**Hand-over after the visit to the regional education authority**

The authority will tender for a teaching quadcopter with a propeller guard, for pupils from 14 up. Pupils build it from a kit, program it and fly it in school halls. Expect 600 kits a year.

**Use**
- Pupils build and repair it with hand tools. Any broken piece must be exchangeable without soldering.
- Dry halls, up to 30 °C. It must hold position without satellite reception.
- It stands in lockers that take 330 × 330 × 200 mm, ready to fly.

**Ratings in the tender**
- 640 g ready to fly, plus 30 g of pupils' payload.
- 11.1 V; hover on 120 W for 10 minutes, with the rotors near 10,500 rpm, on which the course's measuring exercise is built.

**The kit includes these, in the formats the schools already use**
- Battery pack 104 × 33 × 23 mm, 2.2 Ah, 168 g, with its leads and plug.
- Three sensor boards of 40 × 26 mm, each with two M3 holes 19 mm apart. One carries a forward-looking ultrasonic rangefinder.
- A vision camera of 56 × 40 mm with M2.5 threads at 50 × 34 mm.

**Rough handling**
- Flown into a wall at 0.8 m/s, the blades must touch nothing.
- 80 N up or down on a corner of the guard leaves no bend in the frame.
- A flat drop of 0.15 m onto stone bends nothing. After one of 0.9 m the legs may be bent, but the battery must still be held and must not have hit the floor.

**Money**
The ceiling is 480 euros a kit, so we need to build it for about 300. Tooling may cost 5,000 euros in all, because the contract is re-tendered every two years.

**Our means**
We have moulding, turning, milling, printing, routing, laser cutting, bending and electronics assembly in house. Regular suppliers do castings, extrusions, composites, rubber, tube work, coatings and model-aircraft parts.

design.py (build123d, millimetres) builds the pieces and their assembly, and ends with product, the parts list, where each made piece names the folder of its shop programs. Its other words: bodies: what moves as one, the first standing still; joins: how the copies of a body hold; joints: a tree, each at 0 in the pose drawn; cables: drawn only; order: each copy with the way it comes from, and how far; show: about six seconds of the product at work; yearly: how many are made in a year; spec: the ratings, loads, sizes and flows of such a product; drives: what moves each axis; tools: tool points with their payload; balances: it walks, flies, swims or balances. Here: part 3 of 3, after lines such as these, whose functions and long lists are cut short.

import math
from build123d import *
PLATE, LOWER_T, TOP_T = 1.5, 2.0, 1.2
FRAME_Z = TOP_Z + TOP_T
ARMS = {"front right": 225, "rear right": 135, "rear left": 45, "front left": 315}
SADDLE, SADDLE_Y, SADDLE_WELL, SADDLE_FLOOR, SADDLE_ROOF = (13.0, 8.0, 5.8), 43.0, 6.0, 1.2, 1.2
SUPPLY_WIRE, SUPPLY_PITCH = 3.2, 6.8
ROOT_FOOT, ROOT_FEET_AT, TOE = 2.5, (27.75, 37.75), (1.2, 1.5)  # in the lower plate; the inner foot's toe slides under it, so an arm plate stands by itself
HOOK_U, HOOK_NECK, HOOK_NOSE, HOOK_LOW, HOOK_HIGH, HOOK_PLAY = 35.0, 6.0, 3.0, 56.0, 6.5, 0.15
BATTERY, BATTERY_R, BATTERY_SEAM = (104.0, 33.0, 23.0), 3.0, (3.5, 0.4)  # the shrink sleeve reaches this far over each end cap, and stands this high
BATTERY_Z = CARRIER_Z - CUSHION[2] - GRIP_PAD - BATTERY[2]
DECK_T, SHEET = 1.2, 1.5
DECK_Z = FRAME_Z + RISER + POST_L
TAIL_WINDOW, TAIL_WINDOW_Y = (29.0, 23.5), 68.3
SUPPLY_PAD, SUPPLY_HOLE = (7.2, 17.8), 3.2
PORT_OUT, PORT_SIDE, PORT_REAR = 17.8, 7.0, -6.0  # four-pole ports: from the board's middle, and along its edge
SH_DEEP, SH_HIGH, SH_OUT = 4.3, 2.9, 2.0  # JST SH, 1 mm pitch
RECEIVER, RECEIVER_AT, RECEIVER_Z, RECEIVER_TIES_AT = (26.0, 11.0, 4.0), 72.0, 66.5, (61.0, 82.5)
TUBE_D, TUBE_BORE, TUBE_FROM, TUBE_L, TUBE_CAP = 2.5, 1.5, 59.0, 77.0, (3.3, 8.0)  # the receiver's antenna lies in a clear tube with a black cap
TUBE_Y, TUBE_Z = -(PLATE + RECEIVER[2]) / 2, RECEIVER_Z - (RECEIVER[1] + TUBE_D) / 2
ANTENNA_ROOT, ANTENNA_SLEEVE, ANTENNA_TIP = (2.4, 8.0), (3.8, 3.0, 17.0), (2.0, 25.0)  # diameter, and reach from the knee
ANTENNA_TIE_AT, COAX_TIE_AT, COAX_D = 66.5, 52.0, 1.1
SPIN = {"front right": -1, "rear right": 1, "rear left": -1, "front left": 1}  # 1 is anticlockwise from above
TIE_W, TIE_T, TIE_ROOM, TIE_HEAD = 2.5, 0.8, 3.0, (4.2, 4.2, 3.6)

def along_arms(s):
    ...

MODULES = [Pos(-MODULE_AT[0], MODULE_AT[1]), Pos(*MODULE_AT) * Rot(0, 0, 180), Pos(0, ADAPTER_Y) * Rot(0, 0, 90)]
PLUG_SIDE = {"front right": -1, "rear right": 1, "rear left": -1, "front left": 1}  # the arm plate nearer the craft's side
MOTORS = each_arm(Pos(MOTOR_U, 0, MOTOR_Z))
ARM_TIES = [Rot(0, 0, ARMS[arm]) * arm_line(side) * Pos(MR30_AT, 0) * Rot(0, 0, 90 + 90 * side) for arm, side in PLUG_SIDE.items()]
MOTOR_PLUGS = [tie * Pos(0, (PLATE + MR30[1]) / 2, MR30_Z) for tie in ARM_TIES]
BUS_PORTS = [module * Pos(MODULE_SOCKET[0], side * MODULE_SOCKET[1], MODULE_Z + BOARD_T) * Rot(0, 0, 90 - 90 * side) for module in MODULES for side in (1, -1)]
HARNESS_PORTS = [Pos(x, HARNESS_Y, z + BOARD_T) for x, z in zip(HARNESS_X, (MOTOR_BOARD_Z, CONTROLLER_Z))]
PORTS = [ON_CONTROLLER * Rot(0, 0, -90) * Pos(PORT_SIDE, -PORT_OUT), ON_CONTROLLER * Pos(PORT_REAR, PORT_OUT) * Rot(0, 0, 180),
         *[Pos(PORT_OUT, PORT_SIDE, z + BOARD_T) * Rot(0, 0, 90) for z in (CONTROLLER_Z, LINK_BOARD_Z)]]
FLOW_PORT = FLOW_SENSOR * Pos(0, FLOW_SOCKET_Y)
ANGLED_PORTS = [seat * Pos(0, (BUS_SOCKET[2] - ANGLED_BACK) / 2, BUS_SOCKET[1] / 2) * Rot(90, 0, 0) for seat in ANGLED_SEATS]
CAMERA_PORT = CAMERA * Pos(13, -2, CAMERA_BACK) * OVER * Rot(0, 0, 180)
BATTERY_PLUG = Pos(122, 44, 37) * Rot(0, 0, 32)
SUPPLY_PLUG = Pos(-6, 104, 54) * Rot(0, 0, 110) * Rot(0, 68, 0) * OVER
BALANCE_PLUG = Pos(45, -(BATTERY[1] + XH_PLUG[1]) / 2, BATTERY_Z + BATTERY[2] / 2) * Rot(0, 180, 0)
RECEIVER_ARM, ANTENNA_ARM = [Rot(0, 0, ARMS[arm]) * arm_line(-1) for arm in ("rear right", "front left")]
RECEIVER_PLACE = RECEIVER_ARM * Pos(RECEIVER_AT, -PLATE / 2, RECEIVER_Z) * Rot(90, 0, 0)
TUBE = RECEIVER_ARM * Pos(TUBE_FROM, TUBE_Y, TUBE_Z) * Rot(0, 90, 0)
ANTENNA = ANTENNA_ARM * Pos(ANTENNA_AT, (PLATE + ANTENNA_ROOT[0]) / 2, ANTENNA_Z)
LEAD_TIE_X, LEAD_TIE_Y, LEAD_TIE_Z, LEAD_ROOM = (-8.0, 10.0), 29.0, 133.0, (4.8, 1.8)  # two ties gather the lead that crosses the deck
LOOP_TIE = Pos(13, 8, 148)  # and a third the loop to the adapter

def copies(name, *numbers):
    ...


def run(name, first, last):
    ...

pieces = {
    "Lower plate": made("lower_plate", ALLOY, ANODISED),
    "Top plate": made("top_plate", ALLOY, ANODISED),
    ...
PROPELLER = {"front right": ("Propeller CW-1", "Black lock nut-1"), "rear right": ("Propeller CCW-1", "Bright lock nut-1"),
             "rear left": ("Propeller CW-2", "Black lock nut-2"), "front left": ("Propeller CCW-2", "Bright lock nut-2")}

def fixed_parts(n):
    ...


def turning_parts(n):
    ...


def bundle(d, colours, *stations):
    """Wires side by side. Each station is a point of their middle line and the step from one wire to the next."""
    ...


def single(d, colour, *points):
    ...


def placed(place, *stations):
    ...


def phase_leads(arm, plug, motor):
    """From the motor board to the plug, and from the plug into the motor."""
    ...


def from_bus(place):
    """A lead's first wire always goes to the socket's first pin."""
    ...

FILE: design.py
def from_port(place):
    return placed(place, ((0, -SH_DEEP / 2 - SH_OUT, SH_HIGH / 2), (1, 0, 0)), ((0, -SH_DEEP / 2 - SH_OUT - 2, SH_HIGH / 2), (1, 0, 0)))


BUS, POWER, THIN = ("#18181a", "#d42c42", "#3550c0"), ("#c8302e", "#18181a"), ("#18181a", "#b9222e", "#e8e6e2", "#1f7a62")
SUPPLY_Z, BATTERY_MIDDLE = FRAME_Z + SADDLE[2] + SUPPLY_WIRE / 2, BATTERY_Z + BATTERY[2] / 2
# Rails: the battery gives 11.1 V through the XT60 pair (14 AWG) to the motor board: 13 A in hover; full throttle takes 64 A (77 A when fresh).
#   Like every such flight pack it has no fuse or protection board. It is charged off the craft through its balance plug.
#   The flight controller reads its voltage and current, and lands at 3.3 V a cell. It holds the current to the XT60's 30 A for good and 60 A for 10 s,
#   and allows all four motors their peak, 80 A, for 1 s, which warms the plug by 2 K.
#   The motor board's four bridges each feed one motor with up to 20 A, through three 20 AWG leads and an MR30 pair; the speed is read from the back voltage.
#   That board loses 1.5 W in hover and 7 W at 12 A a motor. Two thermal pads (1.8 K/W) lead this into the top plate and the arms, which lie in the propellers' draught (2 K/W):
#   it warms by 27 K. Each bridge's controller reads its own temperature, and cuts back from 100 C. A step-down converter makes their 3.3 V (0.1 A).
#   The eight-wire harness takes 11.1 V (0.75 A at most, behind a 1.5 A fuse), ground, the current signal and four throttle lines to and from the flight controller.
#   The flight controller makes 5 V (0.7 A, which takes 0.37 A) for the receiver, the flow sensor and the link board, each on a four-pole port, and 3.3 V for itself.
#   The three-wire bus (ground, 11.1 V, data; 0.13 A) runs on to the light module, the temperature module, the rangefinder's adapter and the camera.
#   It has a diode and a 0.375 A fuse of its own; the flight controller rides out a short on it behind its own diode and capacitors.
#   The compass for flight is on the temperature module, 65 mm from the battery's leads, which give it 2 uT in hover; that is taken off by the measured current.
#   The flight controller's own compass serves only while the motors stand.
#   There is no stop button: the handset disarms the motors, a lost signal lands the craft and then stops them, and pulling the XT60 plug cuts the supply.
cables = [
    *[wire for arm, plug, motor in zip(ARMS, MOTOR_PLUGS, MOTORS) for wire in phase_leads(arm, plug, motor)],
    # Battery to its plug, and its balance lead
    *bundle(SUPPLY_WIRE, POWER, ((BATTERY[0] / 2, 4, BATTERY_MIDDLE), (0, 0, 5)), ((62, 7, BATTERY_MIDDLE), (0, 0, 4)), ((90, 24, 33), (0, 0, 3.6)),
            *placed(BATTERY_PLUG, ((-8, 0, 0), (0, 0, 6)), ((0, 0, 0), (0, 0, 7.2)))),
    *bundle(1.1, THIN, ((BATTERY[0] / 2, -11, BATTERY_MIDDLE), (0, 0, 1.5)), ((54, -11.2, BATTERY_MIDDLE), (0, 0, 1.5)), ((57.5, -15, BATTERY_MIDDLE), (0, 0, 1.6)), ((53, -18.6, BATTERY_MIDDLE), (0, 0, 2)),
            *placed(BALANCE_PLUG, ((0, 0, 0), (0, 0, -2.5)))),
    # Motor board, past the capacitor and over the saddle, to the supply plug
    *bundle(SUPPLY_WIRE, POWER, ((0, SUPPLY_PAD[1], SUPPLY_Z), (2 * SUPPLY_PAD[0], 0, 0)), ((0, 24, SUPPLY_Z), (14, 0, 0)), ((0, 33, SUPPLY_Z), (11.6, 0, 0)),
            *[((0, SADDLE_Y + step, SUPPLY_Z), (SUPPLY_PITCH, 0, 0)) for step in (0, 5)], ((-1, 66, 82), (4.5, 0, -2.5)), ((-2, 85, 77.5), (2.5, -2, -4)),
            *placed(SUPPLY_PLUG, ((-11, 0, 0), (0, 0, 6.8)), ((0, 0, 0), (0, 0, 7.2)))),

    # Harness from the motor board to the flight controller
    *bundle(0.8, ("#d9d5d2",) * 7 + ("#b9222e",), *from_port(HARNESS_PORTS[0]), ((1.5, -31, 82), (1, 0, 0)), ((3.5, -36, 86.5), (1, 0, 0)), ((5.5, -32, 91.5), (1, 0, 0)), *from_port(HARNESS_PORTS[1])[::-1]),
    # Flight controller to the flow sensor, the receiver and the link board
    *bundle(0.8, THIN, *from_port(PORTS[0]), ((-29, -11, 89), (0.6, -0.8, 0)), ((-26, -18, 82), (0.9, -0.4, 0)), ((-18, -23.5, 78), (1, -0.2, 0)), ((-15, -36, 79), (1, 0, 0)), ((-18, -49, 79.5), (1, 0, 0)),
            ((-18, -55, 74), (1, 0, 0)), ((-15.2, -51.9, 67), (1, 0, 0)), ((-15, -51.4, 61), (1, 0, 0)), ((-11, -44, 53), (1, 0, 0)), ((0, -22, 51), (1, 0, 0)), ((0, 10, 50), (1, 0, 0)), *from_port(FLOW_PORT)[::-1]),
    *bundle(0.8, THIN, *from_port(PORTS[1]), ((-8, 33, 88.5), (-1, -0.2, 0)), ((-12.5, 43, 82.5), (-0.9, -0.3, 0)),
            *placed(RECEIVER_PLACE, *[((x, RECEIVER[1] / 2 + high, RECEIVER[2] / 2), (0, 0, -0.9)) for x, high in ((-19, 2.6), (-13.5, 0.5), (-9, 0.45), (-5, 0.3))])),
    *bundle(0.8, THIN, *from_port(PORTS[2]), ((30, PORT_SIDE, 98.7), (0, 1, 0)), *from_port(PORTS[3])[::-1]),
    # The receiver's antenna turns down into its tube, and its outer end is open by nature
    *single(1.0, "#b9b9bd", *[(RECEIVER_ARM * Pos(TUBE_FROM + out, TUBE_Y, TUBE_Z + high)).position
                              for out, high in ((0, 8), (-1, 8), (-3.8, 6.8), (-5, 4), (-3.8, 1.2), (-1, 0), (1, 0), (4, 0), (TUBE_L - 1, 0))]),
    # The dipole's lead plugs onto the link board's radio module, and is tied to the front left post and to the arm plate
    *single(COAX_D, "#18181a", (6, 7, 106.5), (8, -8, 108.3), (13, -21, 106.5), (17.6, -26.4, 100), (18.7, -27, 94), (18.7, -27, 89), (17.2, -31, 82), (16, -38.5, 79),
            *[(ANTENNA_ARM * Pos(COAX_TIE_AT + step, (PLATE + COAX_D) / 2 + off, z)).position for step, off, z in ((-5.5, 1.2, 75.2), (-1.5, 0, 72.9), (1.5, 0.05, 71.9), (5.5, 0.3, 69))],
            *[(ANTENNA * Pos(-ANTENNA_ROOT[1] - out, 0)).position for out in (1, 0)]),
    # The bus: up the rear right post to the light module, on to the temperature module and the adapter, and down the front left post to the camera
    *bundle(1.4, BUS, *from_bus(ANGLED_PORTS[0]), ((-32, 8.5, 92), (-1, -1.2, 0)), ((-34, 15, 87), (-1.5, 0, 0)), ((-30, 20.5, 84), (-1.4, 0.5, 0)),
            *[((-26, 23.5, z), (-1.2, 0.7, 0)) for z in (90, 94, 106, 110)], ((-22, 19, 117), (-1.1, 1, 0)), ((-10, 13, 117), (-1.1, 1, 0)), ((-6, 2, 117), (-1.5, 0, 0)), ((-6, -6, 122), (-1.5, 0, 0)),
            ((-10, -11, 136), (-1.1, -1, 0)), ((-20, -10, 147), (-0.6, -1.4, 0)), ((-27, -3, 147), (-1.5, -0.3, 0)), *from_bus(BUS_PORTS[1])[::-1]),
    *bundle(1.4, BUS, *from_bus(BUS_PORTS[0]), ((-24, 26, 150), (0.3, -0.2, -1.6)), ((-19, 29, 143), (-1, 0.9, -0.8)), ((-14, LEAD_TIE_Y, LEAD_TIE_Z + 1), (0, 1.5, 0)),
            *[((x + step, LEAD_TIE_Y, LEAD_TIE_Z), (0, 1.5, 0)) for x in LEAD_TIE_X for step in (-TIE_W, TIE_W)],
            ((17, 28.5, 137), (0, 1.5, 0)), ((21, 26, 147), (0.5, 1.4, 0)), ((26, 23, 148), (1.3, 0.7, 0)), *from_bus(BUS_PORTS[3])[::-1]),
    *bundle(1.4, BUS, *from_bus(BUS_PORTS[2]), ((24, 5, 149), (0.6, 1.4, 0)), *placed(LOOP_TIE, *[((x, 0, 0), (0, 1.5, 0)) for x in (TIE_W, -TIE_W)]),
            ((5.5, 5, 147.5), (-1.2, 0.9, 0)), ((4, -2, 148), (-1.5, 0, 0)), ((6, -13, 151), (-1.5, -0.3, 0)), *from_bus(BUS_PORTS[5])[::-1]),
    *bundle(1.4, BUS, *from_bus(BUS_PORTS[4]), ((-11, -16, 151), (1.5, 0.2, 0)), ((-8, -6, 153), (1.5, 0, 0)), ((-3, -1, 145), (1.2, -0.9, 0)), ((5, -4, 131), (1.5, 0.3, 0)), ((11, -11, 120), (1.2, 0.9, 0)),
            ((17, -22, 114), (1.1, 1, 0)), *[((19.9, -27, z), (0, 1.4, 0)) for z in (104, 95, 91)], ((21, -33, 84), (1.3, 0.7, 0)), ((27, -43, 83), (1.5, 0, 0)), ((26, -52, 80), (1.4, -0.5, 0)),
            ((20, -55, 76), (0.5, -1.4, 0)), ((15.3, -52, 69), (0, -1.45, 0)), ((15, -51.5, 62), (-0.7, -1.25, 0)), ((14.8, -50.5, 55), (-1.4, -0.5, 0)), ((14, -44.5, 44), (-1.5, 0, 0)), *from_bus(CAMERA_PORT)[::-1]),
]

# ---- Order of assembly
ABOVE, BELOW = [0, 0, 1], [0, 0, -1]


def put(names, way=None, travel=30, **more):
    return {"put": [names] if isinstance(names, str) else list(names), **({"from": list(way), "travel": travel} if way else {}), **more}


def along(place, *way):
    return list((place * Pos(*way)).position - place.position)


def leg_steps(n, arm):
    frame = Rot(0, 0, ARMS[arm])
    left, right = along(frame, 0, 1, 0), along(frame, 0, -1, 0)
    return [{"group": f"leg {n}", "steps": [put(f"Leg brace-{n}"), put(f"Leg nut-{n}", along(frame, 1, 0, 0), 10), put(f"Leg-{2 * n - 1}", left, 10), put(f"Foot-{n}", right, 10), put(f"Foot screw-{2 * n - 1}", left, 15),
                                            put(f"Leg-{2 * n}", right, 10), put(f"Foot screw-{2 * n}", right, 15)]},
            put(f"@leg {n}", path=[along(frame, HOOK_NOSE + 0.2, 0, 0), [0, 0, -30]]), put(f"Leg screw, thread lock-{n}", ABOVE)]


def arm_plate_step(n, place):
    return put(f"Arm plate-{n}", path=[along(place, TOE[0], 0, 0), [0, 0, 30]])


def motor_steps(n):
    """The motor comes with its pad and spoke on, and lies on the arm's tabs; the clamp is held up on its tabs and screwed at once.
    The short screws stay in reach, and are drawn tight once the ring's tongue is in."""
    pair = (2 * n - 1, 2 * n)
    return [{"group": f"motor {n}", "steps": [put(fixed_parts(n) + turning_parts(n)), put(f"Motor pad-{n}", BELOW, 10), put(copies("Spoke spacer", *pair), BELOW, 10), put(f"Guard spoke-{n}", BELOW, 10),
                                              put(copies("Pad screw, thread lock", *pair), BELOW)]},
            put(f"@motor {n}", ABOVE), put(f"Arm clamp-{n}", BELOW), put(copies("Motor screw, thread lock", *pair), BELOW)]


def plug_steps(n, tie):
    return [put([f"Motor plug-{n}", *copies("Motor plug cover", 2 * n - 1, 2 * n)], ABOVE), put(f"Arm tie-{n}", in_place="tied")]


PAST_DECK = {"front right": -20, "rear right": 26, "rear left": -21, "front left": -26}  # each propeller is turned so that its blades pass the deck
STACK = ["Motor board-1", "Flight controller-1", "Link board-1"]
DAMPER_PARTS = ["Lower damper stud, thread lock", "Stack damper", "Upper damper stud"]
MODULE_BOARDS = ["Light module-1", "Temperature module-1", "Rangefinder adapter-1"]
SONAR_PARTS = ["Ultrasonic rangefinder-1", "Ultrasonic header-1", *run("Ultrasonic transducer", 1, 2), *run("Transducer mesh", 1, 2)]
CAMERA_PARTS = ["Camera board-1", "Camera back board-1", "Camera processor-1", *run("Camera chip", 1, 2), *run("Camera pillar", 1, 4), *run("Camera spacer", 1, 4),
                "Camera lens-1", "Camera glass-1", "Camera socket-1", "Camera bus socket-1", "Camera header-1"]
SOLDERED = {"Motor board-1": ["Harness socket-1", "Input capacitor-1"], "Flight controller-1": ["Harness socket-2", *run("Port socket", 1, 3), *run("Angled bus socket", 1, 2)], "Link board-1": ["Port socket-4"],
            **{board: copies("Bus socket", 2 * k + 1, 2 * k + 2) for k, board in enumerate(MODULE_BOARDS)}}
order = [
    *[{"group": board, "steps": [put(board), put(parts, ABOVE), *[put(SONAR_PARTS, ABOVE)] * (board == MODULE_BOARDS[2])]} for board, parts in SOLDERED.items()],
    put("Lower plate-1"), put(run("Grommet", 1, 2), ABOVE, 10),
    {"group": "camera", "steps": [put("Camera bracket-1"), put(CAMERA_PARTS, [0, 1, 0], 40), put(run("Camera screw, thread lock", 1, 4), [0, -1, 0])]},
    put("@camera", [0, -1, 0], 40), put(run("Button screw", 9, 10), ABOVE), put(run("Lock nut", 7, 8), BELOW, 50),
    *[step for n, arm in enumerate(ARMS, 1) for step in leg_steps(n, arm)],
    *[arm_plate_step(n, place) for n, place in enumerate(along_arms(0), 1)],
    {"group": "stack", "steps": [put(f"@{STACK[0]}"), *[put([f"{part}-{n}" for part in DAMPER_PARTS], ABOVE) for n in range(1, 5)], put(run("Lower stack spacer", 1, 4), BELOW),
                                 {"group": "sink", "steps": [put("Top plate-1"), put(run("Thermal pad", 1, 2), ABOVE), put("Edge strip-1", [0, 1, 0], 10),
                                                             put("Tie saddle-1", ABOVE), put("Saddle screw-1", ABOVE), put("Saddle nut-1", BELOW)]},
                                 put("@sink", BELOW), put(run("Stack nut", 1, 4), BELOW),
                                 put(f"@{STACK[1]}", ABOVE), put(run("Upper stack spacer", 1, 4), ABOVE), put(f"@{STACK[2]}", ABOVE), put(run("Stack screw", 1, 4), ABOVE),
                                 put(run("Harness plug", 1, 2), [0, -1, 0], 15), put(["Port plug-1", "Bus plug-8"], [-1, 0, 0], 15),
                                 put("Port plug-2", [0, 1, 0], 15), put(run("Port plug", 3, 4), [1, 0, 0], 15), put("Supply tie-1", in_place="tied"),
                                 *[step for n in range(1, 5) for step in (put(f"Riser screw-{n}", BELOW), put(f"Riser-{n}", ABOVE), put(f"Post-{n + 8}", ABOVE))]]},
    put("@stack", ABOVE), put(run("Frame screw, thread lock", 1, 8), ABOVE, 60), put(run("Lock nut", 1, 2), BELOW), put(run("Hanger", 1, 6), BELOW),
    {"group": "carrier", "steps": [put("Battery plate-1"), put(run("Battery cushion", 1, 2), BELOW)]},
    put("@carrier", BELOW, 60), put(run("Button screw", 1, 4), BELOW), put(run("Grip pad", 1, 2), BELOW), put("Optical flow sensor-1", BELOW, 60), put(run("Sensor screw", 1, 2), BELOW),
    put("Port plug-5", [0, -1, 0], 8), put("Bus plug-7", [0, 1, 0], 12),
    *[step for n in range(1, 5) for step in motor_steps(n)],
    put("Lower guard ring-1", ABOVE, 70, turn={"at": [0, 0, 0], "axis": ABOVE, "angle": 10}),
    put(run("Spoke screw", 1, 4), ABOVE), put(run("Lock nut", 3, 6), BELOW),
    *[step for n, tie in enumerate(ARM_TIES, 1) for step in plug_steps(n, tie)],
    {"group": "tube", "steps": [put("Antenna tube-1"), put("Antenna cap-1", along(TUBE, 0, 0, 1), 15)]},
    put("Radio receiver-1", along(RECEIVER_PLACE, 0, 0, 1)), put("@tube", along(RECEIVER_PLACE, 0, 0, 1)), put(run("Receiver tie", 1, 2), in_place="tied"),
    put("Link antenna-1", ABOVE), put(["Antenna tie-1", "Coax tie-1"], in_place="tied"),
    {"group": "deck", "steps": [put("Deck-1"), put(run("Module spacer", 1, 6), ABOVE, 10), *[put(f"@{board}", path=[[0, 0, 5], along(place, -60, 0, 0)]) for board, place in zip(MODULE_BOARDS, MODULES)],
                                put(run("Module screw", 1, 6), ABOVE, 20), put(run("Module nut", 1, 6), BELOW), put(run("Bus plug", 1, 6), ABOVE, 15)]},
    put("@deck", ABOVE), put(run("Button screw", 5, 6), ABOVE, 70), put(run("Button screw", 7, 8), path=[[0, 0, 30], [0, 30, 0], [0, 0, 40]]), put(run("Post tie", 1, 3) + run("Lead tie", 1, 3), in_place="tied"),
    *[step for n, low in enumerate(run("Corner screw", 1, 4) + run("Guard screw", 9, 12), 1) for step in (put(f"Post-{n}", ABOVE), put(low, BELOW))],
    put("Upper guard ring-1", ABOVE, 70), put(run("Guard screw", 1, 8), ABOVE),
    *[put(PROPELLER[arm][0], ABOVE, 90, turn={"at": list(motor.position), "axis": ABOVE, "angle": PAST_DECK[arm]}) for arm, motor in zip(ARMS, MOTORS)],
    put([lock for _, lock in PROPELLER.values()], ABOVE),
    put(["Battery-1", "Balance plug-1"], BELOW, 50), put([*run("Battery strap", 1, 2), "Plug strap-1"], in_place="wound"), put(["Supply plug-1", "Supply plug cover-1"], BELOW, 70), put("Battery plug-1", BELOW, 50),
]


def spin_up(turns):
    return {f"{arm} rotor": 360 * turns * SPIN[arm] for arm in ARMS}


product = {
    "name": "Educational quadcopter with propeller guard",
    "yearly": 600,
    "pieces": pieces,
    "bodies": {"frame": [], **{f"{arm} rotor": turning_parts(n) + list(PROPELLER[arm]) for n, arm in enumerate(ARMS, 1)}},
    "joins": [
        *[[part, board, "solder"] for board, parts in SOLDERED.items() for part in parts],
        ["Ultrasonic header-1", "Rangefinder adapter-1", "solder"],
        ["Camera lens-1", "Camera board-1", "glue"],
        ["Camera glass-1", "Camera lens-1", "glue"],
        *[[part, "Camera board-1", "solder"] for part in ("Camera header-1", "Camera socket-1", *run("Camera chip", 1, 2))],
        *[[part, "Camera back board-1", "solder"] for part in ("Camera bus socket-1", "Camera processor-1")],
        # Plugs hold by their contacts' springs and a friction ramp, and pull out by hand
        *[[f"{kind} plug-{n}", f"{kind} socket-{n}", "press"] for kind, count in (("Harness", 2), ("Port", 4), ("Bus", 6)) for n in range(1, count + 1)],
        ["Port plug-5", "Optical flow sensor-1", "press"], ["Bus plug-7", "Camera bus socket-1", "press"], ["Bus plug-8", "Angled bus socket-1", "press"],
        *[[f"Arm tie-{n}", held, "tie"] for n, side in enumerate(PLUG_SIDE.values(), 1) for held in (f"Motor plug-{n}", f"Arm plate-{2 * n - (side > 0)}")],
        ["Post tie-1", "Post-10", "tie"], ["Post tie-2", "Post-10", "tie"], ["Post tie-3", "Post-12", "tie"], ["Supply tie-1", "Tie saddle-1", "tie"],
        *[[tie, held, "tie"] for tie in run("Receiver tie", 1, 2) for held in ("Radio receiver-1", "Antenna tube-1", "Arm plate-4")], ["Antenna cap-1", "Antenna tube-1", "press"],
        ["Antenna tie-1", "Link antenna-1", "tie"], ["Antenna tie-1", "Arm plate-8", "tie"], ["Coax tie-1", "Arm plate-8", "tie"],
        # Foam tape holds the receiver, and all pads are self-adhesive
        ["Radio receiver-1", "Arm plate-4", "glue"], *[[pad, "Top plate-1", "glue"] for pad in (*run("Thermal pad", 1, 2), "Edge strip-1")],
        *[[f"Battery cushion-{n}", other, "glue"] for n in (1, 2) for other in ("Battery plate-1", f"Grip pad-{n}")],
        # The straps close by hook and loop, and are drawn as closed bands
        *[[band, held, "tie"] for band in run("Battery strap", 1, 2) for held in ("Battery-1", "Battery plate-1")], ["Plug strap-1", "Battery plate-1", "tie"],
    ],
    "joints": [{"name": f"{arm} rotor", "type": "hinge", "on": "frame", "moves": f"{arm} rotor", "at": list(motor.position), "axis": [0, 0, 1]} for arm, motor in zip(ARMS, MOTORS)],
    # Direct drive: 4.15 mN m an ampere, 12 A lasting and 20 A peak. A propeller takes 0.02 N m in hover at 10,500 rpm, and lifts 6.5 N at 20,000 rpm for 0.073 N m
    "drives": [{"joint": f"{arm} rotor", "by": [f"Motor stator-{n}", f"Motor rotor magnets-{n}"], "rated": 0.05, "peak": 0.083, "speed": 120000, "brake": False} for n, arm in enumerate(ARMS, 1)],
    "tools": [{"on": "Deck-1", "at": [0, TAIL_WINDOW_Y, DECK_Z + DECK_T], "payload_kg": 0.03}],
    "balances": True,
    "cables": cables,
    "order": order,
    "show": [{"move": spin_up(0.5), "seconds": 1.5}, {"move": spin_up(3), "seconds": 1.5, "steady": True}, {"move": spin_up(11), "seconds": 3, "steady": True}],
    "spec": {"grams": 640, "volts": 11.1, "watts": 120, "run_hours": 0.17, "rpm": 10500},
}
